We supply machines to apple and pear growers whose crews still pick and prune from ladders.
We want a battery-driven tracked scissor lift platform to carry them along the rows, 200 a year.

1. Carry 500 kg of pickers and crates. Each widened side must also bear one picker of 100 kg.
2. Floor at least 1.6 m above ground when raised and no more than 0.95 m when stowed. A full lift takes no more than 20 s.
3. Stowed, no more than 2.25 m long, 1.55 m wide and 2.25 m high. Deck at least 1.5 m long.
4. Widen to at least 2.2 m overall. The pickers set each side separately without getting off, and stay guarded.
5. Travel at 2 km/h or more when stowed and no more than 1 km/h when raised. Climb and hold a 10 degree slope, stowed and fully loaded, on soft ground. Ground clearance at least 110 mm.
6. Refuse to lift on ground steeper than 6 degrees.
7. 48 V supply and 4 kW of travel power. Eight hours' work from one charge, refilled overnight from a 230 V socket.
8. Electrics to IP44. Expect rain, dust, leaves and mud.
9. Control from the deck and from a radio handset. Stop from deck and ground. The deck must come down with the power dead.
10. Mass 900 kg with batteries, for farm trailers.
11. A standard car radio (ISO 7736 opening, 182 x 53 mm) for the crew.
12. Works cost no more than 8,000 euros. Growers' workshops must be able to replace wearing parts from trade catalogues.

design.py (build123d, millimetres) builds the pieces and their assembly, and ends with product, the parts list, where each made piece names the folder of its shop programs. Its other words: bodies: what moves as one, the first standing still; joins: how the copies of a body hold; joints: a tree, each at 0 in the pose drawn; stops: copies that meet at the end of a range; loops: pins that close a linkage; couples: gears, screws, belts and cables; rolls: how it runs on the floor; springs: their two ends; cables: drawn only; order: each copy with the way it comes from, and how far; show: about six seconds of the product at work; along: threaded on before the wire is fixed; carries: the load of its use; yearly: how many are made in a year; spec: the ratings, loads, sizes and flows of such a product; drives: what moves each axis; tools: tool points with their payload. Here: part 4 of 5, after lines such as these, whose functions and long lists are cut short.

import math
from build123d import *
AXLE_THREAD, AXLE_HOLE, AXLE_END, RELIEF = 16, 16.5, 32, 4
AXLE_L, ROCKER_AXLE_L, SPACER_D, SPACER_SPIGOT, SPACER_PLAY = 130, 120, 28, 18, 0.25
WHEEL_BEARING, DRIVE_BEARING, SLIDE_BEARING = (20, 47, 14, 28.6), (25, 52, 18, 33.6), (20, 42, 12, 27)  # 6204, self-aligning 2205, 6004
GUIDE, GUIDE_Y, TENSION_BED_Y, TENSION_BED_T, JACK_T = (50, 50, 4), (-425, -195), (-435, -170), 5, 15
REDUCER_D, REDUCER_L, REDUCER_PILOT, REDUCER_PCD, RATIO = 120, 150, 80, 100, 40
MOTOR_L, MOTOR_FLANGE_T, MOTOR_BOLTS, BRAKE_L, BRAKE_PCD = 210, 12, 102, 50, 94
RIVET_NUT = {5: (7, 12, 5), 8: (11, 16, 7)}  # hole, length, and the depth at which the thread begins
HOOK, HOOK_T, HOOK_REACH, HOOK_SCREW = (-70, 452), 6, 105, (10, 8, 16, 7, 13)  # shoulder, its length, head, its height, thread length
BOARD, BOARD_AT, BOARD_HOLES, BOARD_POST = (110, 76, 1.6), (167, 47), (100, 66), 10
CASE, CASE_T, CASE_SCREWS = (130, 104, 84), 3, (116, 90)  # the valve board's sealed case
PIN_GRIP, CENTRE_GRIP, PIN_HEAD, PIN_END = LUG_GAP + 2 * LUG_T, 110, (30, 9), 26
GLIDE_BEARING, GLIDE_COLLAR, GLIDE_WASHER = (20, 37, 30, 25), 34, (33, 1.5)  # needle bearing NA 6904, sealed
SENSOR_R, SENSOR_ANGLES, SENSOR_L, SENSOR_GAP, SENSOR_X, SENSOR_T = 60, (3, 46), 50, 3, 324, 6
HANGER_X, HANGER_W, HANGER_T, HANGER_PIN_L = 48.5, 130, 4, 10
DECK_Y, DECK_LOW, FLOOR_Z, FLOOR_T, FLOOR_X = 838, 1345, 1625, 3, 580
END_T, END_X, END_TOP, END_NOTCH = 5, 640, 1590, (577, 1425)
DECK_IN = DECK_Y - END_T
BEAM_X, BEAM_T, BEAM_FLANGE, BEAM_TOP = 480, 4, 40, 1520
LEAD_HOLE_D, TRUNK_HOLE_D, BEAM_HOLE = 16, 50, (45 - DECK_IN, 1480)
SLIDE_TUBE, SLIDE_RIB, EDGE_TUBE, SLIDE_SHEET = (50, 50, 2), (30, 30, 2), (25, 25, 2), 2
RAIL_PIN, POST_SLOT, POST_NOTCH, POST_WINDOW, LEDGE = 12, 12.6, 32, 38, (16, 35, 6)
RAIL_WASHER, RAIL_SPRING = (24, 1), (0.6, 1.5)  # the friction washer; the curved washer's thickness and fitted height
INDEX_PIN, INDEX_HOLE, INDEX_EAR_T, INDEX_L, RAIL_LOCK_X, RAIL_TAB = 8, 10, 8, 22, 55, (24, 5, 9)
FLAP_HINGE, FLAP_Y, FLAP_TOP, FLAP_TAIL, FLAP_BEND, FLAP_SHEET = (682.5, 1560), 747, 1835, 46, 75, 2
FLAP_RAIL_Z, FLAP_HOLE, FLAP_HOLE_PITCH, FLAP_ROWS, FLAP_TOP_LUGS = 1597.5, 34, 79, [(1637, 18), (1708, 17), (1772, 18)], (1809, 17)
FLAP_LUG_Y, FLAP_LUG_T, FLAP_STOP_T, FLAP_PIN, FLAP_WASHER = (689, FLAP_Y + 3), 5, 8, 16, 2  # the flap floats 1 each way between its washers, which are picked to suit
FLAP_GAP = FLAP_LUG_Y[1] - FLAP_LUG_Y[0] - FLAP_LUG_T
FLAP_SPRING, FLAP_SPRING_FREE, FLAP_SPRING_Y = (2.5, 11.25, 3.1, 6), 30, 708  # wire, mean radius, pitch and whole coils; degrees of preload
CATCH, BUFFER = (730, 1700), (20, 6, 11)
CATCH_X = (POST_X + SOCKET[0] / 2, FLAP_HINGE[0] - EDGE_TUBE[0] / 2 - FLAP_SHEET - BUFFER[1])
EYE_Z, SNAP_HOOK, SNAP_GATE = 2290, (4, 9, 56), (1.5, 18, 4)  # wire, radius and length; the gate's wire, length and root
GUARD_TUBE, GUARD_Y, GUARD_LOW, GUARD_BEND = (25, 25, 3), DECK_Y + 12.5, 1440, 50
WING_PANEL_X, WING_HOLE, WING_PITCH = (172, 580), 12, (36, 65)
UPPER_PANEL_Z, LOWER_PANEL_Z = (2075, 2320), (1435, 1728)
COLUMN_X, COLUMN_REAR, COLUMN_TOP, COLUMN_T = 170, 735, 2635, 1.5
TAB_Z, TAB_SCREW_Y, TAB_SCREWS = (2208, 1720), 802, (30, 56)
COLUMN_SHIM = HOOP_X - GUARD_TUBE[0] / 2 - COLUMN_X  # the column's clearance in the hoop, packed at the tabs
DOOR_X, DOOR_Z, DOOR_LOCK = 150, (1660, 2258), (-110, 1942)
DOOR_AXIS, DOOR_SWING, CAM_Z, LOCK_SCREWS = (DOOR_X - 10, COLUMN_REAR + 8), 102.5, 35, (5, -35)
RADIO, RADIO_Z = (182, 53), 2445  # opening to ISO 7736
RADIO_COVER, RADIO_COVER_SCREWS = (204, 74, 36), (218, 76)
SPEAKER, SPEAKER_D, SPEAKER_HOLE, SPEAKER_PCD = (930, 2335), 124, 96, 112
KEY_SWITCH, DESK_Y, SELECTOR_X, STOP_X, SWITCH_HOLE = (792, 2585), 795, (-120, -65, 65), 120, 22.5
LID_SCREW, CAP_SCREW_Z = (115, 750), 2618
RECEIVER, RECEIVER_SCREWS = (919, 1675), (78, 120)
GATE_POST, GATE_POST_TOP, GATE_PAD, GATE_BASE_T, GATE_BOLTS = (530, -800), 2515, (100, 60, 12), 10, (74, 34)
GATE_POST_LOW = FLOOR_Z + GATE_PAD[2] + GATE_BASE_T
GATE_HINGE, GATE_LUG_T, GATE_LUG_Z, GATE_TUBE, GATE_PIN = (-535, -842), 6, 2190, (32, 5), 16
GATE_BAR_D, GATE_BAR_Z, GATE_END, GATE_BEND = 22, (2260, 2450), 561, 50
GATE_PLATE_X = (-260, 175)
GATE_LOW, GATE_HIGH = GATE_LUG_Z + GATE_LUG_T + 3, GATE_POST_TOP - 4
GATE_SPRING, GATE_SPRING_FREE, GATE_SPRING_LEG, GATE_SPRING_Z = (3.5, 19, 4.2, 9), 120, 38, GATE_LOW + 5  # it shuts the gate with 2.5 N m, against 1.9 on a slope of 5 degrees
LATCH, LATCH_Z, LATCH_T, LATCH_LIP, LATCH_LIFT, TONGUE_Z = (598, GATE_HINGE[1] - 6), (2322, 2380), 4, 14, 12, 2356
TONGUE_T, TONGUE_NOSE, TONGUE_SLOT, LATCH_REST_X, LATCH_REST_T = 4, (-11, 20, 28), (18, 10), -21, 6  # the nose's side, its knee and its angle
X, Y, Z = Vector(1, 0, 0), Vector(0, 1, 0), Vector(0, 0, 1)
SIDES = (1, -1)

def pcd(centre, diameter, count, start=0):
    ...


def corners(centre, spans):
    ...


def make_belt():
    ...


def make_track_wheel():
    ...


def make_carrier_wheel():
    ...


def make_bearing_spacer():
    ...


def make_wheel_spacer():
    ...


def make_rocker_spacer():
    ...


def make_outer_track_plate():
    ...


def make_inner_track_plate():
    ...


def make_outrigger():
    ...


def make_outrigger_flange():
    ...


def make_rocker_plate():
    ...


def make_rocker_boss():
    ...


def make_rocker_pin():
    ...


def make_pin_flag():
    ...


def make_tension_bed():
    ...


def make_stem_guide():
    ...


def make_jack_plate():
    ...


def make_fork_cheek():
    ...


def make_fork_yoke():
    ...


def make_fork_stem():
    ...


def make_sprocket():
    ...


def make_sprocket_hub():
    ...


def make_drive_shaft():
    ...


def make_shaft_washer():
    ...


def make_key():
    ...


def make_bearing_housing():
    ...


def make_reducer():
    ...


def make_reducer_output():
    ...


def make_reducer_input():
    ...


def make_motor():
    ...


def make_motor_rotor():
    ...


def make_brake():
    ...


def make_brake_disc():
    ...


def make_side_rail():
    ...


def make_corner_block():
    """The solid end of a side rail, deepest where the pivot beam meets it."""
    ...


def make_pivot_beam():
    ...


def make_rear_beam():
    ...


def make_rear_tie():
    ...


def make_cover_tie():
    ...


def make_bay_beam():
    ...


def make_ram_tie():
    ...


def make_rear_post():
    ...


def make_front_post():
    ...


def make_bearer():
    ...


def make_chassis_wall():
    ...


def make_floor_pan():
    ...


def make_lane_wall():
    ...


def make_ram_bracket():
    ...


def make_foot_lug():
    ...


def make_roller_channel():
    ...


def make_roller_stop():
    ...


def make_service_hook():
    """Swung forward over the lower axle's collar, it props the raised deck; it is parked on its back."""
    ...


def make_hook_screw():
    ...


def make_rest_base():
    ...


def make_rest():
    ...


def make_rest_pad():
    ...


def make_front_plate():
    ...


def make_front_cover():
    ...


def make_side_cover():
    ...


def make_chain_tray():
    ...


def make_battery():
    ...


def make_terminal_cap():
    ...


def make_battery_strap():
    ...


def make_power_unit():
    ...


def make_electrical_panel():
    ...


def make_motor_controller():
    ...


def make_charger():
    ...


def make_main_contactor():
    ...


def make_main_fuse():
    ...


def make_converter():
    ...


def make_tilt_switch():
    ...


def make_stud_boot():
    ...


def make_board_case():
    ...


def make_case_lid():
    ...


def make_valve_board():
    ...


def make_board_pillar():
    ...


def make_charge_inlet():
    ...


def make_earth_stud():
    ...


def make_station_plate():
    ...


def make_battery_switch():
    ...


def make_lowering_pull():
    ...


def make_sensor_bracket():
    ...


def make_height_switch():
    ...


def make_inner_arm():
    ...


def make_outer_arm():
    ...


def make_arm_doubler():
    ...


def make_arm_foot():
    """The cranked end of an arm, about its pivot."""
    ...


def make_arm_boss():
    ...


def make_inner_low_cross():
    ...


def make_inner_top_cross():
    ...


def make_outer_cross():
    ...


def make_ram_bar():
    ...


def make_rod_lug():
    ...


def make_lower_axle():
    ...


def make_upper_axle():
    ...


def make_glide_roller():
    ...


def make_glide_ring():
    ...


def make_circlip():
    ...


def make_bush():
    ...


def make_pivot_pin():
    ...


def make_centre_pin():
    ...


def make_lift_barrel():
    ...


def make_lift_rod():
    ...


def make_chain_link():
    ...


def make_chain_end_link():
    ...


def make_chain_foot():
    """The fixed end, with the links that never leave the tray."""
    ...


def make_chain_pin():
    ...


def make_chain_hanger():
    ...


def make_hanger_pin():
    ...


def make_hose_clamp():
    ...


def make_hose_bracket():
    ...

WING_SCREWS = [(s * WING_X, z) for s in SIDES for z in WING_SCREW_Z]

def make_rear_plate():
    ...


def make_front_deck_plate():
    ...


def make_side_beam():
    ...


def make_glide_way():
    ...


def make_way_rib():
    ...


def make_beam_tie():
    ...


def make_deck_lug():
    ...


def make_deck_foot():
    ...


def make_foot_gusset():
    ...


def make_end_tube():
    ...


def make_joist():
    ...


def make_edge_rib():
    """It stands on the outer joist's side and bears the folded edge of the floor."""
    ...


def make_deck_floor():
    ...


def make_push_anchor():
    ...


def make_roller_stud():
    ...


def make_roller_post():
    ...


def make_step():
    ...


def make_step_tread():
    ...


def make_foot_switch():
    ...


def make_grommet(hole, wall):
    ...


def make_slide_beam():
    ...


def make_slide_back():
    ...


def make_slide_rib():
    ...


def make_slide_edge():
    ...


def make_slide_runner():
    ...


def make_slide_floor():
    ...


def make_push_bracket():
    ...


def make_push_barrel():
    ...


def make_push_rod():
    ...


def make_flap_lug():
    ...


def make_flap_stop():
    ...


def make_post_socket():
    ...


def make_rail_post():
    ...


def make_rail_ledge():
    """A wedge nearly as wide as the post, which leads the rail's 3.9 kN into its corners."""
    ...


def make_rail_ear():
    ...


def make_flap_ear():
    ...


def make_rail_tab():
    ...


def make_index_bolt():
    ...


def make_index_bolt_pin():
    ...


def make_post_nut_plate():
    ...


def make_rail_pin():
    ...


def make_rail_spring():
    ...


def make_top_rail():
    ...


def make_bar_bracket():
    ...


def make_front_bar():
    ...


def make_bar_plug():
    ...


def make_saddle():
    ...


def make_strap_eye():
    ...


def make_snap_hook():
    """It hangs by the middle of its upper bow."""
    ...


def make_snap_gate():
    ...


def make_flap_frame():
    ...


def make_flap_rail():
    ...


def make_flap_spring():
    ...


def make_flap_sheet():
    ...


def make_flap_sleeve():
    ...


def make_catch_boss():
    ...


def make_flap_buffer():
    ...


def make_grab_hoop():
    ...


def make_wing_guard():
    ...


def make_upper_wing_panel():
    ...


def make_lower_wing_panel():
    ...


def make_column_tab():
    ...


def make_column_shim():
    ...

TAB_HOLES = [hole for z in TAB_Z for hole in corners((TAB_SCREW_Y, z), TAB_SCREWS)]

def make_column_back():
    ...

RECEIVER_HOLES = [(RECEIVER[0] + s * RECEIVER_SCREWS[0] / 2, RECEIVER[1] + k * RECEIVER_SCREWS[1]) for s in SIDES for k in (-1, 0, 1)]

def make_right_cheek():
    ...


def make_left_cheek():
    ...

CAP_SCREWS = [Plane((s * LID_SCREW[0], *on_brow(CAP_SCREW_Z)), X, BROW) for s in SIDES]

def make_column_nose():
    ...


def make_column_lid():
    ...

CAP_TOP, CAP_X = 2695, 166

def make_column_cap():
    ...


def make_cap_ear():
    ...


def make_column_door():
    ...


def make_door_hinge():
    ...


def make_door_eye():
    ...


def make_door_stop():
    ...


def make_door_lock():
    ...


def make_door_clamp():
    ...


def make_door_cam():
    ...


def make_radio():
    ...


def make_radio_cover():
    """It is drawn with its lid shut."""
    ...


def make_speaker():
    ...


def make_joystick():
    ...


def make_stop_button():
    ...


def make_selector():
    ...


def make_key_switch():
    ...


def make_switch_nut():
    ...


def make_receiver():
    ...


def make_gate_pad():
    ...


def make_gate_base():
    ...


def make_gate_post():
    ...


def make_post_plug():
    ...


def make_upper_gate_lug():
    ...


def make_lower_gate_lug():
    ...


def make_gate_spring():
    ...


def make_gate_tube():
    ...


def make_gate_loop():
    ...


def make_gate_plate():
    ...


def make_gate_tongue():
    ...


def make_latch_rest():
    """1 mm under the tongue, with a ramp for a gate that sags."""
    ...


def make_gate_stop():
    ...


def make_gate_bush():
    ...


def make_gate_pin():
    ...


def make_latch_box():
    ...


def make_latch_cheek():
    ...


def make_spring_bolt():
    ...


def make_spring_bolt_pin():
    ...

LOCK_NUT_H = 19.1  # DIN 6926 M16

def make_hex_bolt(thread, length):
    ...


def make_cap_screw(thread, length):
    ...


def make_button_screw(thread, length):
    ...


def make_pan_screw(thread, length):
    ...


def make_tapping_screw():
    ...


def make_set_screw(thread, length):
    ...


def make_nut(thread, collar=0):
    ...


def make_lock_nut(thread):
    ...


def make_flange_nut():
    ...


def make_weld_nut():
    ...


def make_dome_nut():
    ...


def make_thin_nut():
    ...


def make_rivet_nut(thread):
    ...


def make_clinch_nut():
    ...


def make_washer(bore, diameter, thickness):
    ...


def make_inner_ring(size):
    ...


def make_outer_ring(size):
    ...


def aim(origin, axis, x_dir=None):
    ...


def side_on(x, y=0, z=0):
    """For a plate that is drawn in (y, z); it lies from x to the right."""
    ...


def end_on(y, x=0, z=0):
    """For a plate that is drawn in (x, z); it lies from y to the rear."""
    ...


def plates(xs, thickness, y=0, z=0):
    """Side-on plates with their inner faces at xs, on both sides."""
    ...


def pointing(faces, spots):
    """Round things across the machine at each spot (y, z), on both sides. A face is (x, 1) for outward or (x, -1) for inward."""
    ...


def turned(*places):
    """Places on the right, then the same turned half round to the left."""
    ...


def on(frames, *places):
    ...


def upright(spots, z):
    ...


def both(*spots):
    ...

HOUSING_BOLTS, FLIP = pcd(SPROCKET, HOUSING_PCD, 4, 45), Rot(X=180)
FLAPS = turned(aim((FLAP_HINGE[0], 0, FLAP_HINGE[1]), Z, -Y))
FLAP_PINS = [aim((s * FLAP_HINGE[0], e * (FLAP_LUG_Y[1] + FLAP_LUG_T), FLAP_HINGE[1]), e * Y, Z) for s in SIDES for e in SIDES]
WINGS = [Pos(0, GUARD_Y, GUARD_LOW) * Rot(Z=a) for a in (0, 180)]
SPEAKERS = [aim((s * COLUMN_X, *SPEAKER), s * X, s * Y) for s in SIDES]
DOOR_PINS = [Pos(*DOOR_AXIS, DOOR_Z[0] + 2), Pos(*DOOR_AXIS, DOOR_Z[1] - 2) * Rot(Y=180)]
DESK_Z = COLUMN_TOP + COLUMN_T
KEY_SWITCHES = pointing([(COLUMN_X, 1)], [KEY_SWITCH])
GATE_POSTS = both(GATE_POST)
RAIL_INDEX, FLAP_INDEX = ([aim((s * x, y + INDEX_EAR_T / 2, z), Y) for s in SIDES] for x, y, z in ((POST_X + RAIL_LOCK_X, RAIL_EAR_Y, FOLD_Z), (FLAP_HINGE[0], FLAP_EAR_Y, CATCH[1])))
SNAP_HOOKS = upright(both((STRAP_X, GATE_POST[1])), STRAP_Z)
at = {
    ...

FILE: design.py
    "Flap buffer": turned(*[side_on(CATCH_X[1], e * CATCH[0], CATCH[1]) for e in SIDES]),
    "Flap frame": FLAPS,
    "Flap rail": on(FLAPS, side_on(EDGE_TUBE[0] - FLAP_Y, 0, FLAP_RAIL_Z - FLAP_HINGE[1])),
    "Flap sheet": on(FLAPS, end_on(-EDGE_TUBE[0] / 2)),
    "Flap sleeve": on(FLAP_PINS, Pos(Z=-FLAP_LUG_T - FLAP_GAP / 2)),
    "Flap washer": on(FLAP_PINS, Pos(Z=-FLAP_LUG_T - FLAP_WASHER)),
    "Flap spring": turned(*[end_on(e * FLAP_SPRING_Y + 10.5, *FLAP_HINGE) for e in SIDES]),
    "Flap bolt": FLAP_PINS,
    "Flap nut": on(FLAP_PINS, Pos(Z=FLAP_LUG_Y[0] - FLAP_LUG_Y[1] - FLAP_LUG_T) * FLIP),
    "Flap index bolt": FLAP_INDEX,
    "Flap index pin": FLAP_INDEX,
    # front guards and column
    "Grab hoop": WINGS[:1],
    "Wing guard": WINGS,
    "Guard screw": [end_on(DECK_IN, x, z) for x, z in WING_SCREWS],
    "Upper wing panel": [end_on(GUARD_Y + 14.5, s * sum(WING_PANEL_X) / 2, UPPER_PANEL_Z[1]) for s in SIDES],
    "Lower wing panel": [end_on(GUARD_Y + 14.5, s * sum(WING_PANEL_X) / 2, LOWER_PANEL_Z[1]) for s in SIDES],
    "Column tab": [p for z in TAB_Z for p in plates([COLUMN_X + COLUMN_SHIM], 4, TAB_SCREW_Y, z)],
    "Column shim": [p for z in TAB_Z for p in plates([COLUMN_X], COLUMN_SHIM, TAB_SCREW_Y, z)],
    "Column screw": pointing([(COLUMN_X + COLUMN_SHIM + 4, 1)], TAB_HOLES),
    "Clinch nut": pointing([(COLUMN_X - COLUMN_T, -1)], TAB_HOLES),
    "Column back": [Pos(0, COLUMN_REAR, FLOOR_Z)],
    "Right cheek": [side_on(COLUMN_X - COLUMN_T)],
    "Left cheek": [side_on(-COLUMN_X)],
    "Column nose": [Pos()],
    "Column lid": [Pos(0, DESK_Y, COLUMN_TOP)],
    "Lid screw": upright(both(LID_SCREW), DESK_Z),
    "Column cap": [Pos()],

    "Cap ear": plates([CAP_X], 2),
    "Cap screw": [Location(plane.offset(2)) for plane in CAP_SCREWS],
    "Column door": [end_on(COLUMN_REAR + COLUMN_T, 0, sum(DOOR_Z) / 2)],
    "Door hinge": DOOR_PINS,
    "Door eye": DOOR_PINS,
    "Door stop": [end_on(COLUMN_REAR + 2 * COLUMN_T, -DOOR_X - 2, sum(DOOR_Z) / 2)],
    "Door lock": [end_on(COLUMN_REAR, *DOOR_LOCK)],
    "Door clamp": [end_on(COLUMN_REAR + COLUMN_T, *DOOR_LOCK)],
    "Door lock screw": [aim((DOOR_LOCK[0], COLUMN_REAR + COLUMN_T + 26, DOOR_LOCK[1] + z), Y) for z in LOCK_SCREWS],
    "Door cam": [end_on(COLUMN_REAR + COLUMN_T, DOOR_LOCK[0], DOOR_LOCK[1] + CAM_Z)],
    "Radio": [end_on(COLUMN_REAR, 0, RADIO_Z)],
    "Radio cover": [end_on(COLUMN_REAR, 0, RADIO_Z)],
    "Radio cover screw": on([end_on(COLUMN_REAR, 0, RADIO_Z)], *upright(corners((0, 0), RADIO_COVER_SCREWS), 3)),
    "Speaker": SPEAKERS,
    "Speaker screw": on(SPEAKERS, *upright(pcd((0, 0), SPEAKER_PCD, 3, 90), 4)),
    "Receiver": [side_on(COLUMN_X - COLUMN_T, *RECEIVER)],
    "Receiver screw": [side_on(COLUMN_X, y, z) for y, z in RECEIVER_HOLES],
    "Joystick": [Pos(0, DESK_Y, DESK_Z)],
    "Stop button": [Pos(STOP_X, DESK_Y, DESK_Z)],
    "Selector": [Pos(x, DESK_Y, DESK_Z) for x in SELECTOR_X],
    "Desk nut": [Pos(x, DESK_Y, COLUMN_TOP) * FLIP for x in (0, STOP_X, *SELECTOR_X)],
    "Key switch": KEY_SWITCHES,
    "Key switch nut": on(KEY_SWITCHES, Pos(Z=-COLUMN_T) * FLIP),
    # gate
    "Gate pad": upright(GATE_POSTS, FLOOR_Z),
    "Gate base": upright(GATE_POSTS, FLOOR_Z + GATE_PAD[2]),
    "Gate post bolt": upright([p for post in GATE_POSTS for p in corners(post, GATE_BOLTS)], GATE_POST_LOW),
    "Gate post": upright(GATE_POSTS, GATE_POST_LOW),
    "Post plug": upright(GATE_POSTS[:1], GATE_POST_TOP),
    "Gate eye": [aim((x + math.copysign(20, x), y + math.copysign(2, x), EYE_Z), math.copysign(1, -x) * Y, math.copysign(1, x) * X) for x, y in GATE_POSTS],
    "Snap hook": SNAP_HOOKS,
    "Snap gate": SNAP_HOOKS,
    "Upper gate lug": upright(GATE_POSTS[1:], GATE_POST_TOP),
    "Lower gate lug": upright(GATE_POSTS[1:], GATE_LUG_Z),
    "Gate pin": [Pos(*GATE_HINGE, GATE_LUG_Z)],
    "Gate washer": [Pos(*GATE_HINGE, GATE_POST_TOP + GATE_LUG_T), Pos(*GATE_HINGE, GATE_LUG_Z) * FLIP],
    "Gate screw": [Pos(*GATE_HINGE, GATE_POST_TOP + GATE_LUG_T + 2), Pos(*GATE_HINGE, GATE_LUG_Z - 2) * FLIP],
    "Gate tube": [Pos(*GATE_HINGE, GATE_LOW)],
    "Gate bush": [Pos(*GATE_HINGE, GATE_HIGH), Pos(*GATE_HINGE, GATE_LOW) * FLIP],
    "Gate spring": [Pos(*GATE_HINGE, GATE_SPRING_Z)],
    "Gate stop": [Pos(*GATE_HINGE, GATE_HIGH - 8)],
    "Gate loop": [Pos(*GATE_HINGE, GATE_BAR_Z[0])],
    "Gate plate": [end_on(GATE_HINGE[1] - GATE_BAR_D / 2, sum(GATE_PLATE_X) / 2, sum(GATE_BAR_Z) / 2)],
    "Gate tongue": [Pos(*LATCH, TONGUE_Z)],
    "Latch box": [Pos(*LATCH, LATCH_Z[0])],
    "Latch rest": [side_on(LATCH[0] + LATCH_REST_X, LATCH[1], LATCH_Z[0] + LATCH_T)],
    "Latch cheek": [side_on(LATCH[0] + 26, (GATE_POST[1] + LATCH[1] - 20) / 2, sum(LATCH_Z) / 2)],
    "Spring bolt": [Pos(*LATCH, LATCH_Z[1])],
    "Spring bolt nut": [Pos(*LATCH, LATCH_Z[1] - LATCH_T) * FLIP],
    "Spring bolt pin": [Pos(*LATCH, LATCH_Z[1])],
}


def copies(name, piece):
    return [place * piece for place in at[name]]


if __name__ == "__main__":
    assembly = Compound(children=[
        *copies("Belt", make_belt()),  # Belt
        *copies("Outer track plate", make_outer_track_plate()),  # Outer track plate
        *copies("Inner track plate", make_inner_track_plate()),  # Inner track plate
        *copies("Outrigger", make_outrigger()),  # Outrigger
        *copies("Outrigger flange", make_outrigger_flange()),  # Outrigger flange
        *copies("Outrigger bolt", make_hex_bolt(10, 16)),  # Outrigger bolt
        *copies("Tension bed", make_tension_bed()),  # Tension bed
        *copies("Stem guide", make_stem_guide()),  # Stem guide
        *copies("Jack plate", make_jack_plate()),  # Jack plate
        *copies("Jack screw", make_hex_bolt(12, 150)),  # Jack screw
        *copies("Jack nut", make_nut(12)),  # Jack nut
        *copies("Fork cheek", make_fork_cheek()),  # Fork cheek
        *copies("Fork yoke", make_fork_yoke()),  # Fork yoke
        *copies("Fork stem", make_fork_stem()),  # Fork stem
        *copies("Track wheel", make_track_wheel()),  # Track wheel
        *copies("Carrier wheel", make_carrier_wheel()),  # Carrier wheel
        *copies("Wheel bearing outer", make_outer_ring(WHEEL_BEARING)),  # Wheel bearing outer
        *copies("Wheel bearing inner", make_inner_ring(WHEEL_BEARING)),  # Wheel bearing inner
        *copies("Bearing spacer", make_bearing_spacer()),  # Bearing spacer
        *copies("Wheel spacer", make_wheel_spacer()),  # Wheel spacer
        *copies("Wheel axle", make_hex_bolt(AXLE_THREAD, AXLE_L)),  # Wheel axle
        *copies("Axle nut", make_flange_nut()),  # Axle nut
        *copies("Rocker plate", make_rocker_plate()),  # Rocker plate
        *copies("Rocker boss", make_rocker_boss()),  # Rocker boss
        *copies("Rocker bush", make_bush()),  # Rocker bush
        *copies("Rocker spacer", make_rocker_spacer()),  # Rocker spacer
        *copies("Rocker axle", make_hex_bolt(AXLE_THREAD, ROCKER_AXLE_L)),  # Rocker axle
        *copies("Rocker nut", make_flange_nut()),  # Rocker nut
        *copies("Rocker pin", make_rocker_pin()),  # Rocker pin
        *copies("Pin flag", make_pin_flag()),  # Pin flag
        *copies("Flag screw", make_hex_bolt(6, 10)),  # Flag screw
        *copies("Sprocket", make_sprocket()),  # Sprocket
        *copies("Sprocket hub", make_sprocket_hub()),  # Sprocket hub
        *copies("Hub screw", make_set_screw(8, 8)),  # Hub screw
        *copies("Drive shaft", make_drive_shaft()),  # Drive shaft
        *copies("Key", make_key()),  # Key
        *copies("Bearing housing", make_bearing_housing()),  # Bearing housing
        *copies("Drive bearing outer", make_outer_ring(DRIVE_BEARING)),  # Drive bearing outer
        *copies("Drive bearing inner", make_inner_ring(DRIVE_BEARING)),  # Drive bearing inner
        *copies("Shaft washer", make_shaft_washer()),  # Shaft washer
        *copies("Shaft nut", make_flange_nut()),  # Shaft nut
        *copies("Housing washer", make_washer(10.5, 20, 2)),  # Housing washer
        *copies("Housing bolt", make_hex_bolt(10, 30)),  # Housing bolt
        *copies("Housing nut", make_lock_nut(10)),  # Housing nut
        *copies("Reducer", make_reducer()),  # Reducer
        *copies("Reducer output", make_reducer_output()),  # Reducer output
        *copies("Reducer input", make_reducer_input()),  # Reducer input
        *copies("Reducer bolt", make_hex_bolt(8, 20)),  # Reducer bolt
        *copies("Motor", make_motor()),  # Motor
        *copies("Motor rotor", make_motor_rotor()),  # Motor rotor
        *copies("Motor screw", make_cap_screw(8, 25)),  # Motor screw
        *copies("Brake", make_brake()),  # Brake
        *copies("Brake disc", make_brake_disc()),  # Brake disc
        *copies("Brake screw", make_cap_screw(5, 60)),  # Brake screw
        *copies("Side rail", make_side_rail()),  # Side rail
        *copies("Corner block", make_corner_block()),  # Corner block
        *copies("Pivot beam", make_pivot_beam()),  # Pivot beam
        *copies("Rear beam", make_rear_beam()),  # Rear beam
        *copies("Rear tie", make_rear_tie()),  # Rear tie
        *copies("Cover tie", make_cover_tie()),  # Cover tie
        *copies("Bay beam", make_bay_beam()),  # Bay beam
        *copies("Ram tie", make_ram_tie()),  # Ram tie
        *copies("Rear post", make_rear_post()),  # Rear post
        *copies("Front post", make_front_post()),  # Front post
        *copies("Bearer", make_bearer()),  # Bearer
        *copies("Chassis wall", make_chassis_wall()),  # Chassis wall
        *copies("Floor pan", make_floor_pan()),  # Floor pan
        *copies("Lane wall", make_lane_wall()),  # Lane wall
        *copies("Ram bracket", make_ram_bracket()),  # Ram bracket
        *copies("Foot lug", make_foot_lug()),  # Foot lug
        *copies("Roller channel", make_roller_channel()),  # Roller channel
        *copies("Roller stop", make_roller_stop()),  # Roller stop
        *copies("Service hook", make_service_hook()),  # Service hook
        *copies("Hook screw", make_hook_screw()),  # Hook screw
        *copies("Rest base", make_rest_base()),  # Rest base
        *copies("Rest", make_rest()),  # Rest
        *copies("Rest pad", make_rest_pad()),  # Rest pad
        *copies("Front plate nut", make_rivet_nut(8)),  # Front plate nut
        *copies("Cover nut", make_rivet_nut(5)),  # Cover nut
        *copies("Front plate", make_front_plate()),  # Front plate
        *copies("Front plate bolt", make_hex_bolt(8, 20)),  # Front plate bolt
        *copies("Front cover", make_front_cover()),  # Front cover
        *copies("Side cover", make_side_cover()),  # Side cover
        *copies("Cover screw", make_button_screw(5, 12)),  # Cover screw
        *copies("Chain tray", make_chain_tray()),  # Chain tray
        *copies("Battery", make_battery()),  # Battery
        *copies("Terminal cap", make_terminal_cap()),  # Terminal cap
        *copies("Battery strap", make_battery_strap()),  # Battery strap
        *copies("Power unit", make_power_unit()),  # Power unit
        *copies("Electrical panel", make_electrical_panel()),  # Electrical panel
        *copies("Strap bolt", make_hex_bolt(6, 16)),  # Strap bolt
        *copies("Pan bolt", make_hex_bolt(6, 20)),  # Pan bolt
        *copies("Pan nut", make_lock_nut(6)),  # Pan nut
        *copies("Motor controller", make_motor_controller()),  # Motor controller
        *copies("Charger", make_charger()),  # Charger
        *copies("Main contactor", make_main_contactor()),  # Main contactor
        *copies("Main fuse", make_main_fuse()),  # Main fuse
        *copies("Converter", make_converter()),  # Converter
        *copies("Tilt switch", make_tilt_switch()),  # Tilt switch
        *copies("Unit screw", make_pan_screw(4, 8)),  # Unit screw
        *copies("Stud boot", make_stud_boot()),  # Stud boot
        *copies("Board case", make_board_case()),  # Board case
        *copies("Board pillar", make_board_pillar()),  # Board pillar
        *copies("Valve board", make_valve_board()),  # Valve board
        *copies("Board screw", make_pan_screw(3, 6)),  # Board screw
        *copies("Case lid", make_case_lid()),  # Case lid
        *copies("Case screw", make_pan_screw(4, 12)),  # Case screw
        *copies("Charge inlet", make_charge_inlet()),  # Charge inlet
        *copies("Inlet screw", make_button_screw(5, 16)),  # Inlet screw
        *copies("Inlet nut", make_rivet_nut(5)),  # Inlet nut
        *copies("Earth stud", make_earth_stud()),  # Earth stud
        *copies("Earth nut", make_lock_nut(6)),  # Earth nut
        *copies("Station plate", make_station_plate()),  # Station plate
        *copies("Battery switch", make_battery_switch()),  # Battery switch
        *copies("Battery switch screw", make_button_screw(5, 8)),  # Battery switch screw
        *copies("Lowering pull", make_lowering_pull()),  # Lowering pull
        *copies("Lowering pull nut", make_switch_nut()),  # Lowering pull nut
        *copies("Sensor bracket", make_sensor_bracket()),  # Sensor bracket
        *copies("Height switch", make_height_switch()),  # Height switch
        *copies("Height switch nut", make_thin_nut()),  # Height switch nut
        *copies("Inner arm", make_inner_arm()),  # Inner arm
        *copies("Arm doubler", make_arm_doubler()),  # Arm doubler
        *copies("Inner foot", make_arm_foot()),  # Inner foot
        *copies("Inner boss", make_arm_boss()),  # Inner boss
        *copies("Inner low cross", make_inner_low_cross()),  # Inner low cross
        *copies("Inner top cross", make_inner_top_cross()),  # Inner top cross
        *copies("Ram bar", make_ram_bar()),  # Ram bar
        *copies("Rod lug", make_rod_lug()),  # Rod lug
        *copies("Upper axle", make_upper_axle()),  # Upper axle
        *copies("Inner foot bush", make_bush()),  # Inner foot bush
        *copies("Inner centre bush", make_bush()),  # Inner centre bush
        *copies("Outer arm", make_outer_arm()),  # Outer arm
        *copies("Outer foot", make_arm_foot()),  # Outer foot
        *copies("Outer boss", make_arm_boss()),  # Outer boss
        *copies("Outer cross", make_outer_cross()),  # Outer cross
        *copies("Lower axle", make_lower_axle()),  # Lower axle
        *copies("Outer foot bush", make_bush()),  # Outer foot bush
        *copies("Outer centre bush", make_bush()),  # Outer centre bush
        *copies("Lower roller", make_glide_roller()),  # Lower roller
        *copies("Upper roller", make_glide_roller()),  # Upper roller
        *copies("Roller bearing outer", make_outer_ring(GLIDE_BEARING)),  # Roller bearing outer
        *copies("Roller bearing inner", make_glide_ring()),  # Roller bearing inner
        *copies("Roller washer", make_washer(GLIDE_BEARING[0] + 0.1, *GLIDE_WASHER)),  # Roller washer
        *copies("Lower circlip", make_circlip()),  # Lower circlip
        *copies("Upper circlip", make_circlip()),  # Upper circlip
        *copies("Centre pin", make_centre_pin()),  # Centre pin
        *copies("Centre nut", make_flange_nut()),  # Centre nut
        *copies("Base pin", make_pivot_pin()),  # Base pin
        *copies("Base nut", make_flange_nut()),  # Base nut
        *copies("Rod pin", make_pivot_pin()),  # Rod pin
        *copies("Rod nut", make_flange_nut()),  # Rod nut
        *copies("Lift barrel", make_lift_barrel()),  # Lift barrel
        *copies("Lift rod", make_lift_rod()),  # Lift rod
        *copies("Chain foot", make_chain_foot()),  # Chain foot
        *copies("Chain screw", make_button_screw(5, 16)),  # Chain screw
        *copies("Chain nut", make_rivet_nut(5)),  # Chain nut
        *copies("Lower hose clamp", make_hose_clamp()),  # Lower hose clamp
        *copies("Chain link", make_chain_link()),  # Chain link
        *copies("Chain end link", make_chain_end_link()),  # Chain end link
        *copies("Chain pin", make_chain_pin()),  # Chain pin
        *copies("Hanger pin", make_hanger_pin()),  # Hanger pin
        *copies("Hanger screw", make_hex_bolt(6, 12)),  # Hanger screw
        *copies("Hose bracket", make_hose_bracket()),  # Hose bracket
        *copies("Upper hose clamp", make_hose_clamp()),  # Upper hose clamp
        *copies("Chain hanger", make_chain_hanger()),  # Chain hanger
        *copies("Rear plate", make_rear_plate()),  # Rear plate
        *copies("Front deck plate", make_front_deck_plate()),  # Front deck plate
        *copies("Side beam", make_side_beam()),  # Side beam
        *copies("Glide way", make_glide_way()),  # Glide way
        *copies("Way rib", make_way_rib()),  # Way rib
        *copies("Beam tie", make_beam_tie()),  # Beam tie
        *copies("Deck lug", make_deck_lug()),  # Deck lug
        *copies("Weld nut", make_weld_nut()),  # Weld nut
        *copies("Deck pin", make_pivot_pin()),  # Deck pin
        *copies("Deck foot", make_deck_foot()),  # Deck foot
        *copies("Foot gusset", make_foot_gusset()),  # Foot gusset
        *copies("End tube", make_end_tube()),  # End tube
        *copies("Joist", make_joist()),  # Joist
        *copies("Edge rib", make_edge_rib()),  # Edge rib
        *copies("Deck floor", make_deck_floor()),  # Deck floor
        *copies("Push anchor", make_push_anchor()),  # Push anchor
        *copies("Anchor bolt", make_hex_bolt(12, 70)),  # Anchor bolt
        *copies("Anchor nut", make_lock_nut(12)),  # Anchor nut
        *copies("Roller stud", make_roller_stud()),  # Roller stud
        *copies("Roller post", make_roller_post()),  # Roller post
        *copies("Dome nut", make_dome_nut()),  # Dome nut
        *copies("Slide bearing inner", make_inner_ring(SLIDE_BEARING)),  # Slide bearing inner
        *copies("Slide bearing outer", make_outer_ring(SLIDE_BEARING)),  # Slide bearing outer
        *copies("Step", make_step()),  # Step
        *copies("Step tread", make_step_tread()),  # Step tread
        *copies("Step bolt", make_hex_bolt(10, 25)),  # Step bolt
        *copies("Step nut", make_lock_nut(10)),  # Step nut
        *copies("Foot switch", make_foot_switch()),  # Foot switch
        *copies("Foot switch screw", make_button_screw(5, 16)),  # Foot switch screw
        *copies("Foot switch nut", make_rivet_nut(5)),  # Foot switch nut
        *copies("Grommet", make_grommet(LEAD_HOLE_D, END_T)),  # Grommet
        *copies("Beam grommet", make_grommet(LEAD_HOLE_D, BEAM_T)),  # Beam grommet
        *copies("Trunk grommet", make_grommet(TRUNK_HOLE_D, END_T)),  # Trunk grommet
        *copies("Push barrel", make_push_barrel()),  # Push barrel
        *copies("Push rod", make_push_rod()),  # Push rod
        *copies("Push bolt", make_hex_bolt(12, 70)),  # Push bolt
        *copies("Push nut", make_lock_nut(12)),  # Push nut
        *copies("Push bracket", make_push_bracket()),  # Push bracket
        *copies("Slide beam", make_slide_beam()),  # Slide beam
        *copies("Slide back", make_slide_back()),  # Slide back
        *copies("Slide rib", make_slide_rib()),  # Slide rib
        *copies("Slide edge", make_slide_edge()),  # Slide edge
        *copies("Slide runner", make_slide_runner()),  # Slide runner
        *copies("Slide floor", make_slide_floor()),  # Slide floor
        *copies("Flap lug", make_flap_lug()),  # Flap lug
        *copies("Flap stop", make_flap_stop()),  # Flap stop
        *copies("Post socket", make_post_socket()),  # Post socket
        *copies("Catch boss", make_catch_boss()),  # Catch boss
        *copies("Flap ear", make_flap_ear()),  # Flap ear
        *copies("Rail post", make_rail_post()),  # Rail post
        *copies("Rail ledge", make_rail_ledge()),  # Rail ledge
        *copies("Rail ear", make_rail_ear()),  # Rail ear
        *copies("Post nut plate", make_post_nut_plate()),  # Post nut plate
        *copies("Post bolt", make_hex_bolt(8, 16)),  # Post bolt
        *copies("Top rail", make_top_rail()),  # Top rail
        *copies("Rail tab", make_rail_tab()),  # Rail tab
        *copies("Rail pin", make_rail_pin()),  # Rail pin
        *copies("Rail friction washer", make_washer(RAIL_PIN + 0.25, *RAIL_WASHER)),  # Rail friction washer
        *copies("Rail spring", make_rail_spring()),  # Rail spring
        *copies("Rail washer", make_washer(8.4, 24, 2)),  # Rail washer
        *copies("Rail bolt", make_hex_bolt(8, 60)),  # Rail bolt
        *copies("Rail nut", make_lock_nut(8)),  # Rail nut
        *copies("Rail index bolt", make_index_bolt()),  # Rail index bolt
        *copies("Rail index pin", make_index_bolt_pin()),  # Rail index pin
        *copies("Bar bracket", make_bar_bracket()),  # Bar bracket
        *copies("Front bar", make_front_bar()),  # Front bar
        *copies("Bar plug", make_bar_plug()),  # Bar plug
        *copies("Saddle", make_saddle()),  # Saddle
        *copies("Saddle bolt", make_hex_bolt(8, 25)),  # Saddle bolt
        *copies("Saddle nut", make_lock_nut(8)),  # Saddle nut
        *copies("Post eye", make_strap_eye()),  # Post eye
        *copies("Flap buffer", make_flap_buffer()),  # Flap buffer
        *copies("Flap frame", make_flap_frame()),  # Flap frame
        *copies("Flap rail", make_flap_rail()),  # Flap rail
        *copies("Flap sheet", make_flap_sheet()),  # Flap sheet
        *copies("Flap sleeve", make_flap_sleeve()),  # Flap sleeve
        *copies("Flap washer", make_washer(FLAP_PIN + 0.25, 24, FLAP_WASHER)),  # Flap washer
        *copies("Flap spring", make_flap_spring()),  # Flap spring
        *copies("Flap bolt", make_hex_bolt(12, 90)),  # Flap bolt
        *copies("Flap nut", make_lock_nut(12)),  # Flap nut
        *copies("Flap index bolt", make_index_bolt()),  # Flap index bolt
        *copies("Flap index pin", make_index_bolt_pin()),  # Flap index pin
        *copies("Grab hoop", make_grab_hoop()),  # Grab hoop
        *copies("Wing guard", make_wing_guard()),  # Wing guard
        *copies("Guard screw", make_button_screw(6, 12)),  # Guard screw
        *copies("Upper wing panel", make_upper_wing_panel()),  # Upper wing panel
        *copies("Lower wing panel", make_lower_wing_panel()),  # Lower wing panel
        *copies("Column tab", make_column_tab()),  # Column tab
        *copies("Column shim", make_column_shim()),  # Column shim
        *copies("Column screw", make_button_screw(6, 12)),  # Column screw
        *copies("Clinch nut", make_clinch_nut()),  # Clinch nut
        *copies("Column back", make_column_back()),  # Column back
        *copies("Right cheek", make_right_cheek()),  # Right cheek
        *copies("Left cheek", make_left_cheek()),  # Left cheek
        *copies("Column nose", make_column_nose()),  # Column nose
        *copies("Column lid", make_column_lid()),  # Column lid
        *copies("Lid screw", make_tapping_screw()),  # Lid screw
        *copies("Column cap", make_column_cap()),  # Column cap
        *copies("Cap ear", make_cap_ear()),  # Cap ear
        *copies("Cap screw", make_tapping_screw()),  # Cap screw
        *copies("Column door", make_column_door()),  # Column door
        *copies("Door hinge", make_door_hinge()),  # Door hinge
        *copies("Door eye", make_door_eye()),  # Door eye
        *copies("Door stop", make_door_stop()),  # Door stop
        *copies("Door lock", make_door_lock()),  # Door lock
        *copies("Door clamp", make_door_clamp()),  # Door clamp
        *copies("Door lock screw", make_pan_screw(4, 20)),  # Door lock screw
        *copies("Door cam", make_door_cam()),  # Door cam
        *copies("Radio", make_radio()),  # Radio
        *copies("Radio cover", make_radio_cover()),  # Radio cover
        *copies("Radio cover screw", make_tapping_screw()),  # Radio cover screw
        *copies("Speaker", make_speaker()),  # Speaker
        *copies("Speaker screw", make_tapping_screw()),  # Speaker screw
        *copies("Receiver", make_receiver()),  # Receiver
        *copies("Receiver screw", make_pan_screw(4, 10)),  # Receiver screw
        *copies("Joystick", make_joystick()),  # Joystick
        *copies("Stop button", make_stop_button()),  # Stop button
        *copies("Selector", make_selector()),  # Selector
        *copies("Desk nut", make_switch_nut()),  # Desk nut
        *copies("Key switch", make_key_switch()),  # Key switch
        *copies("Key switch nut", make_switch_nut()),  # Key switch nut
        *copies("Gate pad", make_gate_pad()),  # Gate pad
        *copies("Gate base", make_gate_base()),  # Gate base
        *copies("Gate post bolt", make_hex_bolt(8, 20)),  # Gate post bolt
        *copies("Gate post", make_gate_post()),  # Gate post
        *copies("Post plug", make_post_plug()),  # Post plug
        *copies("Gate eye", make_strap_eye()),  # Gate eye
        *copies("Snap hook", make_snap_hook()),  # Snap hook
        *copies("Snap gate", make_snap_gate()),  # Snap gate
        *copies("Upper gate lug", make_upper_gate_lug()),  # Upper gate lug
        *copies("Lower gate lug", make_lower_gate_lug()),  # Lower gate lug
        *copies("Gate pin", make_gate_pin()),  # Gate pin
        *copies("Gate washer", make_washer(8.4, 24, 2)),  # Gate washer
        *copies("Gate screw", make_hex_bolt(8, 16)),  # Gate screw
        *copies("Gate tube", make_gate_tube()),  # Gate tube
        *copies("Gate bush", make_gate_bush()),  # Gate bush
        *copies("Gate spring", make_gate_spring()),  # Gate spring
        *copies("Gate stop", make_gate_stop()),  # Gate stop
        *copies("Gate loop", make_gate_loop()),  # Gate loop
        *copies("Gate plate", make_gate_plate()),  # Gate plate
        *copies("Gate tongue", make_gate_tongue()),  # Gate tongue
        *copies("Latch box", make_latch_box()),  # Latch box
        *copies("Latch rest", make_latch_rest()),  # Latch rest
        *copies("Latch cheek", make_latch_cheek()),  # Latch cheek
        *copies("Spring bolt", make_spring_bolt()),  # Spring bolt
        *copies("Spring bolt nut", make_thin_nut()),  # Spring bolt nut
        *copies("Spring bolt pin", make_spring_bolt_pin()),  # Spring bolt pin
    ])


# ==== The product

def every(*names):
    return [f"{name}-{k + 1}" for name in names for k in range(len(at[name]))]


def place_of(copy):
    name, number = copy.rsplit("-", 1)
    return at[name][int(number) - 1]


def side(s, *names):
    """The copies on the right (1) or on the left (-1)."""
    return [c for c in every(*names) if s * place_of(c).position.X > 0]


def axis_of(s, spot, *names):
    """The copies of one side that stand on the axis through (y, z)."""
    return [c for c in side(s, *names) if math.dist(spot, list(place_of(c).position)[1:]) < 1]


def made(material, finish, *names):
    return {name: {"folder": SHARED.get(name, name.lower().replace(" ", "_")), "material": material, "finish": finish} for name in names}


def bought(title, material, finish, *threads, **grams):
    """The pieces of one bought thing: each name with its mass. Threads go with the first."""
    pieces = {name.replace("_", " "): {"bought": title, "material": material, "finish": finish, "grams": mass} for name, mass in grams.items()}
    if threads:
        next(iter(pieces.values()))["threads"] = list(threads)
    return pieces


PITCH = {3: 0.5, 4: 0.7, 5: 0.8, 6: 1, 8: 1.25, 10: 1.5, 12: 1.75, 16: 2}


def thread(d, start, end, spot=(0, 0), male=False, pitch=None):
    return {"male": male, "d": d, "pitch": pitch or PITCH[d], "from": [*spot, start], "to": [*spot, end]}


SHARED = {"Inner foot": "arm_foot", "Outer foot": "arm_foot", "Inner boss": "arm_boss", "Outer boss": "arm_boss", "Lower roller": "glide_roller", "Upper roller": "glide_roller",
          "Base pin": "pivot_pin", "Rod pin": "pivot_pin", "Deck pin": "pivot_pin", "Post eye": "strap_eye", "Gate eye": "strap_eye"}
BLACK, RED, GREY, ZINC = "#151517 paint", "#e8231e paint", "#6b6865 paint", "zinc steel"
S235, S355, DC01, C45 = "mild steel S235", "structural steel S355", "steel DC01", "steel C45"  # S355 that is folded is the cold-forming grade S355MC
INDEX_BOLT = "index bolt M12 x 1.5, pin 8, stroke 12, with rest position"
STANDARD = {
    "Slide bearing outer": "BEARING 6004", "Slide bearing inner": "BEARING 6004", "Wheel bearing outer": "BEARING 6204", "Wheel bearing inner": "BEARING 6204",
    "Housing washer": "ISO7089 M10", "Height switch nut": "ISO4035 M12x1", "Clinch nut": "CLINCH M6", "Dome nut": "DIN1587 M12",
    "Housing nut": "ISO7040 M10", "Step nut": "ISO7040 M10", "Flap nut": "ISO7040 M12", "Anchor nut": "ISO7040 M12", "Push nut": "ISO7040 M12",
    "Earth nut": "ISO7040 M6", "Pan nut": "ISO7040 M6", "Rail nut": "ISO7040 M8", "Saddle nut": "ISO7040 M8", "Outrigger bolt": "ISO4017 M10x16",
    "Step bolt": "ISO4017 M10x25", "Housing bolt": "ISO4017 M10x30", "Jack screw": "ISO4017 M12x150", "Anchor bolt": "ISO4017 M12x70", "Push bolt": "ISO4017 M12x70",
    "Flap bolt": "ISO4017 M12x90", "Flag screw": "ISO4017 M6x10", "Hanger screw": "ISO4017 M6x12", "Strap bolt": "ISO4017 M6x16", "Pan bolt": "ISO4017 M6x20",
    "Post bolt": "ISO4017 M8x16", "Gate screw": "ISO4017 M8x16", "Reducer bolt": "ISO4017 M8x20", "Front plate bolt": "ISO4017 M8x20",
    "Gate post bolt": "ISO4017 M8x20", "Saddle bolt": "ISO4017 M8x25", "Rail bolt": "ISO4017 M8x60", "Hub screw": "ISO4026 M8x8", "Jack nut": "ISO4032 M12",
    "Spring bolt nut": "ISO4035 M12x1.5", "Brake screw": "ISO4762 M5x60", "Motor screw": "ISO4762 M8x25", "Board screw": "ISO7045 M3x6",
    "Receiver screw": "ISO7045 M4x10", "Door lock screw": "ISO7045 M4x20", "Unit screw": "ISO7045 M4x8", "Cover screw": "ISO7380 M5x12",
    "Chain screw": "ISO7380 M5x16", "Foot switch screw": "ISO7380 M5x16", "Inlet screw": "ISO7380 M5x16", "Column screw": "ISO7380 M6x12",
    "Guard screw": "ISO7380 M6x12", "Battery switch screw": "ISO7380 M5x8", "Case screw": "ISO7045 M4x12",
    "Lid screw": "TAPPING 4.2x13", "Cap screw": "TAPPING 4.2x13", "Speaker screw": "TAPPING 4.2x13", "Radio cover screw": "TAPPING 4.2x13",
}

pieces = {
    **made(S355, BLACK, "Outer track plate", "Inner track plate", "Outrigger", "Sprocket hub", "Side rail", "Corner block", "Pivot beam", "Rear beam", "Rear tie", "Rear post",
           "Bay beam", "Ram tie", "Chassis wall", "Roller channel", "Roller stop", "Service hook"),
    **made(S235, BLACK, "Outrigger flange", "Tension bed", "Stem guide", "Jack plate", "Cover tie", "Front post", "Bearer", "Floor pan", "Lane wall",
           "Rest base", "Rest", "Front plate", "Front cover", "Side cover", "Chain tray", "Battery strap", "Station plate", "Sensor bracket"),
    **made("wear steel 450 HB", BLACK, "Sprocket"),
    **made(S355, BLACK, "Ram bracket", "Foot lug", "Inner arm", "Arm doubler", "Inner foot", "Inner boss", "Inner low cross", "Inner top cross", "Ram bar", "Rod lug", "Upper axle",
           "Outer arm", "Outer foot", "Outer boss", "Outer cross", "Lower axle"),
    **made(C45, BLACK, "Track wheel", "Carrier wheel"),
    **made("alloy steel 42CrMo4", ZINC, "Drive shaft"),
    **made(C45, ZINC, "Shaft washer", "Centre pin", "Base pin", "Rod pin", "Deck pin", "Roller stud"),
    **made(S235, ZINC, "Fork cheek", "Fork yoke", "Fork stem", "Bearing spacer", "Wheel spacer", "Rocker spacer", "Bearing housing", "Flap sleeve", "Gate pin", "Rail pin", "Hanger pin", "Column shim"),
    **made(S355, "blackened steel", "Rocker pin", "Pin flag"),
    **made(S235, RED, "Rocker plate", "Rocker boss", "Rear plate", "Front deck plate", "Side beam", "Glide way", "Way rib", "Beam tie", "Deck lug", "Deck foot", "Foot gusset", "End tube", "Joist", "Edge rib", "Deck floor",
           "Push anchor", "Roller post", "Chain hanger", "Hose bracket", "Post nut plate", "Post eye", "Upper wing panel", "Lower wing panel",
           "Column tab", "Column cap", "Cap ear", "Gate pad"),
    **made(S355, RED, "Rail post", "Rail ledge", "Rail ear", "Bar bracket", "Grab hoop", "Wing guard"),
    **made(S355, GREY, "Slide runner", "Flap stop", "Top rail", "Rail tab", "Flap frame", "Flap rail", "Flap sheet", "Gate base", "Gate tongue"),
    **made(S235, GREY, "Step", "Step tread", "Push bracket", "Slide beam", "Slide back", "Slide rib", "Slide edge", "Slide floor", "Flap lug",
           "Post socket", "Catch boss", "Flap ear", "Front bar", "Gate post", "Gate eye", "Upper gate lug", "Lower gate lug",
           "Gate tube", "Gate stop", "Gate loop", "Gate plate", "Latch box", "Latch rest", "Latch cheek"),
    **made(DC01, GREY, "Column back", "Right cheek", "Left cheek", "Column nose", "Column lid", "Column door", "Door stop"),
    **made("stainless spring steel 301", "stainless steel", "Flap spring", "Gate spring"),
    **made("PA6", "#2558c8 plastic", "Lower roller", "Upper roller"),
    **bought("sintered bronze flange bush 16 x 22 x 20, flange 28 x 3, oiled", "bronze", "bronze", Gate_bush=28),
    **made("aluminium 5052-H32", "aluminium", "Electrical panel"),
    **made("FR4", "green plastic", "Valve board"),
    **{name: {"bought": title} for name, title in STANDARD.items()},
    **bought("rubber track 180 x 60 x 51 with steel cores", "rubber", "black rubber", Belt=20000),
    **{name: bought("flange lock nut DIN 6926 M16", "steel", ZINC, thread(16, 0, LOCK_NUT_H), nut=50)["nut"] for name in ("Axle nut", "Rocker nut", "Shaft nut", "Centre nut", "Base nut", "Rod nut")},
    **bought("hexagon bolt ISO 4014 M16 x 130, 8.8", "steel", ZINC, thread(AXLE_THREAD, 44 - AXLE_L, -AXLE_L, male=True), Wheel_axle=238),
    **bought("hexagon bolt ISO 4014 M16 x 120, 8.8", "steel", ZINC, thread(AXLE_THREAD, 38 - ROCKER_AXLE_L, -ROCKER_AXLE_L, male=True), Rocker_axle=222),
    **bought("shoulder screw ISO 7379, shoulder 10 x 8, M8", "steel", "blackened steel", thread(8, 0, -HOOK_SCREW[4], male=True), Hook_screw=21),
    **bought("self-aligning ball bearing 2205-2RS, 25 x 52 x 18", "steel", "steel", Drive_bearing_outer=105, Drive_bearing_inner=55),
    **bought("needle bearing NA 6904, 20 x 37 x 30, sealed and greased", "steel", "steel", Roller_bearing_outer=100, Roller_bearing_inner=42),
    **{name: bought("self-lubricating flange bush 25 x 30 x 18, bronze with graphite plugs", "bronze", "bronze", bush=44)["bush"]
       for name in ("Rocker bush", "Inner foot bush", "Inner centre bush", "Outer foot bush", "Outer centre bush")},
    **bought("support washer 20 x 33 x 1.5, hardened", "steel", "blackened steel", Roller_washer=6),
    **bought("weld nut M16, 32 across flats", S235, RED, thread(16, 0, 16), Weld_nut=85),
    **bought("parallel key DIN 6885 A 8 x 7 x 63", C45, "steel", Key=27),
    **bought("circlip DIN 471 20 x 1.2", "spring steel", "blackened steel", Lower_circlip=1.3, Upper_circlip=1.3),
    **bought("washer ISO 7093 M8", "steel", ZINC, Gate_washer=6, Rail_washer=6),
    **bought("friction washer 12 x 24 x 1", "PA6", "black plastic", Rail_friction_washer=0.4),
    **bought("curved spring washer 12.5 x 23.5 x 0.6, free height 2.3", "spring steel", ZINC, Rail_spring=1.5),
    **bought("thrust washer 16 x 24 x 2", "PA6", "black plastic", Flap_washer=0.6),
    **{name: bought(f"countersunk rivet nut M{d}", "steel", ZINC, thread(d, -RIVET_NUT[d][2], -RIVET_NUT[d][1]), nut=d / 2)["nut"]
       for name, d in (("Cover nut", 5), ("Chain nut", 5), ("Inlet nut", 5), ("Foot switch nut", 5), ("Front plate nut", 8))},
    **bought("earthing weld stud M6 x 10", S235, "steel", thread(6, 12, 2, male=True), Earth_stud=4),
    **bought("ribbed tube foot for 40 x 4 tube", "PA6", "#b9c99a plastic", Rest_pad=38),
    **bought("battery terminal cap M8", "rubber", "black rubber", Terminal_cap=4),
    **bought("insulating boot for M6 and M8 studs", "rubber", "black rubber", Stud_boot=4),
    **{name: bought("split strain-relief insert for a window 74 x 24, five ways", "rubber NBR", "black rubber", block=25)["block"] for name in ("Lower hose clamp", "Upper hose clamp")},
    **bought("planetary reducer 120, 40:1, keyed hollow output, 500 N m", "steel", BLACK, *[thread(8, 0, -18, p) for p in pcd((0, 0), REDUCER_PCD, 6)],
             *[thread(8, -REDUCER_L, 20 - REDUCER_L, p) for p in corners((0, 0), (MOTOR_BOLTS, MOTOR_BOLTS))], Reducer=6000, Reducer_output=2200, Reducer_input=400),
    **bought("brushless motor 48 V 2000 W 2900 rpm with Hall sensors", "steel", BLACK, *[thread(5, -MOTOR_L, 14 - MOTOR_L, p) for p in pcd((0, 0), BRAKE_PCD, 3)], Motor=7500, Motor_rotor=3500),
    **bought("spring-applied brake 16 N m, 48 V 25 W", "steel", BLACK, Brake=2200, Brake_disc=150),
    **bought("hydraulic cylinder 50/30 x 150, single acting, 21 MPa, PTFE-lined eyes, with hose-burst valve", "steel", "chrome", Lift_rod=2100),

    **bought("hydraulic cylinder 50/30 x 150, single acting, 21 MPa, PTFE-lined eyes, with hose-burst valve", "steel", BLACK, Lift_barrel=3900),
    **bought("hydraulic cylinder 40/25 x 300, double acting, 16 MPa, PTFE-lined eyes", "steel", BLACK, Push_barrel=2900, Push_rod=1800),
    **bought("hydraulic power unit 48 V 1500 W, 2.4 l/min, 4 litres, with motor contactor, relief valves 18 MPa (lift) and 2 MPa (slides), "
             "check valves, 12 V solenoid valves wired to one plug, overload switch 16.5 MPa, and a throttled lowering valve for a pull cable", "steel", "dark grey paint", Power_unit=16000),
    **bought("lead battery 12 V 100 Ah", "PP", "dark grey plastic", Battery=30000),
    **bought("brushless motor controller 48 V 100 A with brake output", "aluminium", "aluminium", Motor_controller=1400),
    **bought("charger 180-250 V to 48 V 850 W, earthed case, mains fuse, IP65", "aluminium", "aluminium", Charger=2600),
    **bought("contactor 250 A, coil 48 V", "PA6", "black plastic", Main_contactor=550),
    **bought("fuse block 58 V: main fuse 160 A, blade fuses 20 A and 3 A", "PA6", "black plastic", Main_fuse=150),
    **bought("converter 48 V to 12 V 10 A, with input fuse 5 A", "aluminium", "aluminium", Converter=200),
    **bought("tilt switch 5 degrees, 12 V, with sounder", "PA6", "black plastic", Tilt_switch=80),
    **bought("mains inlet 250 V 16 A, IP44, surface box", "PA6", "black plastic", Charge_inlet=110),
    **bought("emergency battery switch 250 A 80 V, mushroom head, IP65", "PA6", "black plastic", Battery_switch=480),
    **bought("pull handle with Bowden cable, spring return, for a 22 mm hole", "PA6", "red plastic", thread(22, 0, -14, male=True, pitch=1), Lowering_pull=150),
    **bought("inductive proximity switch M12 x 1, 12 V, range 4, IP67", "brass", "chrome", thread(12, 0, 12 - SENSOR_L, male=True, pitch=1), Height_switch=30),
    **bought("case 130 x 104 x 84, IP66, with membrane entries and vent", "PC", "light grey plastic", *[thread(4, CASE[2], CASE[2] - 12, p) for p in corners((0, 0), CASE_SCREWS)], Board_case=180),
    **bought("lid 130 x 104 with foamed-in gasket", "PC", "light grey plastic", Case_lid=50),
    **bought("hexagon pillar M3 x 10, male and female", "brass", "brass", thread(3, 0, -CASE_T - 5, male=True), thread(3, BOARD_POST, BOARD_POST - 7), Board_pillar=2),
    **bought("drag chain 35 x 75, pitch 67", "PA6", "#1a1a1a plastic", Chain_link=60, Chain_end_link=70, Chain_foot=250),
    **bought("drag chain 35 x 75, pitch 67", "acetal (POM)", "#f2c81e plastic", Chain_pin=3),
    **bought("foot switch, dead man's, 12 V", "ABS", "#f2c81e plastic", Foot_switch=450),
    **bought("grommet 10 x 16 x 5", "rubber", "black rubber", Grommet=2),
    **bought("grommet 10 x 16 x 4", "rubber", "black rubber", Beam_grommet=2),
    **bought("grommet 44 x 50 x 5", "rubber", "black rubber", Trunk_grommet=7),
    **bought("tube plug 28", "PP", "black plastic", Bar_plug=6),
    **bought("tube plug 40 x 40", "PP", "black plastic", Post_plug=10),
    **bought("heavy pipe saddle clamp for 28 tube, 34 x 4", "steel", RED, Saddle=120),
    **bought("rubber buffer 20 x 6, M5 stud", "rubber", "black rubber", thread(5, 0, -BUFFER[2], male=True), Flap_buffer=6),
    **bought("snap hook 4 x 60 with wire gate", "stainless steel", "stainless steel", Snap_hook=12, Snap_gate=0.3),
    **bought("concealed weld-on pin hinge, pin 6", S235, GREY, Door_hinge=35, Door_eye=20),
    **bought("swing-handle cabinet lock", "zinc", "chrome", *[thread(4, -16, -4, (0, y)) for y in LOCK_SCREWS], Door_lock=140),
    **bought("cabinet lock's back case and quarter-turn cam, with detent", "zinc", ZINC, Door_clamp=70, Door_cam=40),
    **bought("car radio 12 V, 2 x 15 W, 1 DIN", "ABS", "black plastic", Radio=500),
    **bought("hinged splash cover for a 1 DIN radio, with latch and gaskets", "PC", "dark grey plastic", Radio_cover=150),
    **bought("marine loudspeaker 4 inch, 4 ohm 25 W", "ABS", "black plastic", Speaker=380),
    **bought("radio remote receiver and control box 12 V, as a set with its paired handset", "ABS", "black plastic", *[thread(4, 0, -12, (i * RECEIVER_SCREWS[0] / 2, k * RECEIVER_SCREWS[1])) for i in SIDES for k in (-1, 0, 1)], Receiver=650),
    **{name: piece for title, finish, mass in (("Hall joystick 5 V, two axes, dead man's trigger, for a 22 mm hole", "black plastic", {"Joystick": 160}), ("emergency stop button 22 mm, 2 NC", "red plastic", {"Stop_button": 60}),
                                              ("selector switch 22 mm, spring return", "black plastic", {"Selector": 40}), ("key switch 22 mm", "black plastic", {"Key_switch": 55}))
       for name, piece in bought(title, "PA6", finish, thread(22, 0, -14, male=True, pitch=1), **mass).items()},
    **{name: bought("switch ring nut M22 x 1", "PA6", "black plastic", thread(22, 0, 7, pitch=1), nut=3)["nut"] for name in ("Desk nut", "Key switch nut", "Lowering pull nut")},
    **{f"{name} index bolt": bought(INDEX_BOLT, "steel", ZINC, thread(12, 0, -INDEX_EAR_T, male=True, pitch=1.5), body=22)["body"] for name in ("Rail", "Flap")},
    **bought(INDEX_BOLT, "steel", "black plastic", Rail_index_pin=26, Flap_index_pin=26),
    **bought("spring bolt M12 x 1.5, pin 8", "steel", ZINC, thread(12, 0, -LATCH_T - 8, male=True, pitch=1.5), Spring_bolt=55),
    **bought("spring bolt M12 x 1.5, pin 8", "steel", RED, Spring_bolt_pin=45),
}
for name in ("Base pin", "Rod pin", "Deck pin"):
    pieces[name]["threads"] = [thread(AXLE_THREAD, -PIN_GRIP, -PIN_GRIP - PIN_END, male=True)]
pieces["Centre pin"]["threads"] = [thread(AXLE_THREAD, -CENTRE_GRIP, -CENTRE_GRIP - PIN_END, male=True)]
pieces["Jack plate"]["threads"] = [thread(12, 0, JACK_T)]
pieces["Hanger pin"]["threads"] = [thread(6, 0, HANGER_PIN_L)]
for name in ("Lower circlip", "Upper circlip", "Rail spring", "Flap spring", "Gate spring", "Snap gate"):
    pieces[name]["flexible"] = True

# MIG fillets on frames and tubes, TIG stitches on the column and its door, a drawn-arc weld on the earth stud.
# Bolts without a lock nut go in with medium thread locker; the M16 nuts are drawn to 80 N m on the pins and to 110 N m on the wheels' axles.
WELDS = {
    "Outer track plate-1": ["Outrigger-1", "Outrigger-2", "Tension bed-1"], "Outer track plate-2": ["Outrigger-3", "Outrigger-4", "Tension bed-2"],
    "Inner track plate-1": ["Outrigger-1", "Outrigger-2", "Tension bed-1"], "Inner track plate-2": ["Outrigger-3", "Outrigger-4", "Tension bed-2"],
    "Outrigger-1": ["Outrigger flange-1"], "Outrigger-2": ["Outrigger flange-2"], "Outrigger-3": ["Outrigger flange-3"], "Outrigger-4": ["Outrigger flange-4"],
    "Tension bed-1": ["Stem guide-1", "Jack plate-1"], "Tension bed-2": ["Stem guide-2", "Jack plate-2"], "Stem guide-1": ["Jack plate-1"],
    "Stem guide-2": ["Jack plate-2"], "Fork cheek-1": ["Fork yoke-1"], "Fork cheek-2": ["Fork yoke-1"], "Fork cheek-3": ["Fork yoke-2"],
    "Fork cheek-4": ["Fork yoke-2"], "Fork yoke-1": ["Fork stem-1"], "Fork yoke-2": ["Fork stem-2"], "Rocker plate-1": ["Rocker boss-1"],
    "Rocker plate-2": ["Rocker boss-1"], "Rocker plate-3": ["Rocker boss-2"], "Rocker plate-4": ["Rocker boss-2"], "Rocker pin-1": ["Pin flag-1"],
    "Rocker pin-2": ["Pin flag-2"], "Sprocket-1": ["Sprocket hub-1"], "Sprocket-2": ["Sprocket hub-2"],
    "Side rail-1": ["Corner block-1", "Cover tie-1", "Cover tie-2", "Front post-1", "Chassis wall-1", "Roller channel-1", "Roller stop-1", "Rest base-1", "Rest base-2"],
    "Side rail-2": ["Corner block-2", "Cover tie-1", "Cover tie-2", "Front post-2", "Chassis wall-2", "Roller channel-2", "Roller stop-2", "Rest base-3", "Rest base-4"],
    "Corner block-1": ["Rear beam-1", "Pivot beam-1", "Rear post-1", "Chassis wall-1"], "Corner block-2": ["Rear beam-1", "Pivot beam-1", "Rear post-2", "Chassis wall-2"],
    "Rear beam-1": ["Ram bracket-1", "Ram bracket-2", "Ram bracket-3", "Ram bracket-4", "Foot lug-1", "Foot lug-2", "Foot lug-3", "Foot lug-4"],
    "Pivot beam-1": ["Ram bracket-1", "Ram bracket-2", "Ram bracket-3", "Ram bracket-4", "Foot lug-1", "Foot lug-2", "Foot lug-3", "Foot lug-4", "Sensor bracket-1"],
    "Rear tie-1": ["Ram tie-1", "Ram tie-2", "Rear post-1", "Rear post-2", "Ram bracket-1", "Ram bracket-2", "Ram bracket-3", "Ram bracket-4", "Station plate-1"],
    "Cover tie-2": ["Front post-1", "Front post-2", "Front post-3"], "Bay beam-1": ["Ram tie-1", "Ram tie-2", "Chassis wall-1", "Chassis wall-2", "Floor pan-1"],
    "Rear post-1": ["Chassis wall-1", "Earth stud-1"], "Rear post-2": ["Chassis wall-2", "Station plate-1"], "Front post-1": ["Bearer-4", "Chassis wall-1"],
    "Front post-2": ["Bearer-4", "Chassis wall-2"], "Front post-3": ["Bearer-4"], "Bearer-1": ["Chassis wall-1", "Chassis wall-2", "Floor pan-1"],
    "Bearer-2": ["Chassis wall-1", "Chassis wall-2", "Floor pan-1"], "Bearer-3": ["Chassis wall-1", "Chassis wall-2", "Floor pan-1"],
    "Bearer-4": ["Chassis wall-1", "Chassis wall-2", "Floor pan-1"], "Floor pan-1": ["Lane wall-1", "Lane wall-2"], "Lane wall-1": ["Chain tray-1"],
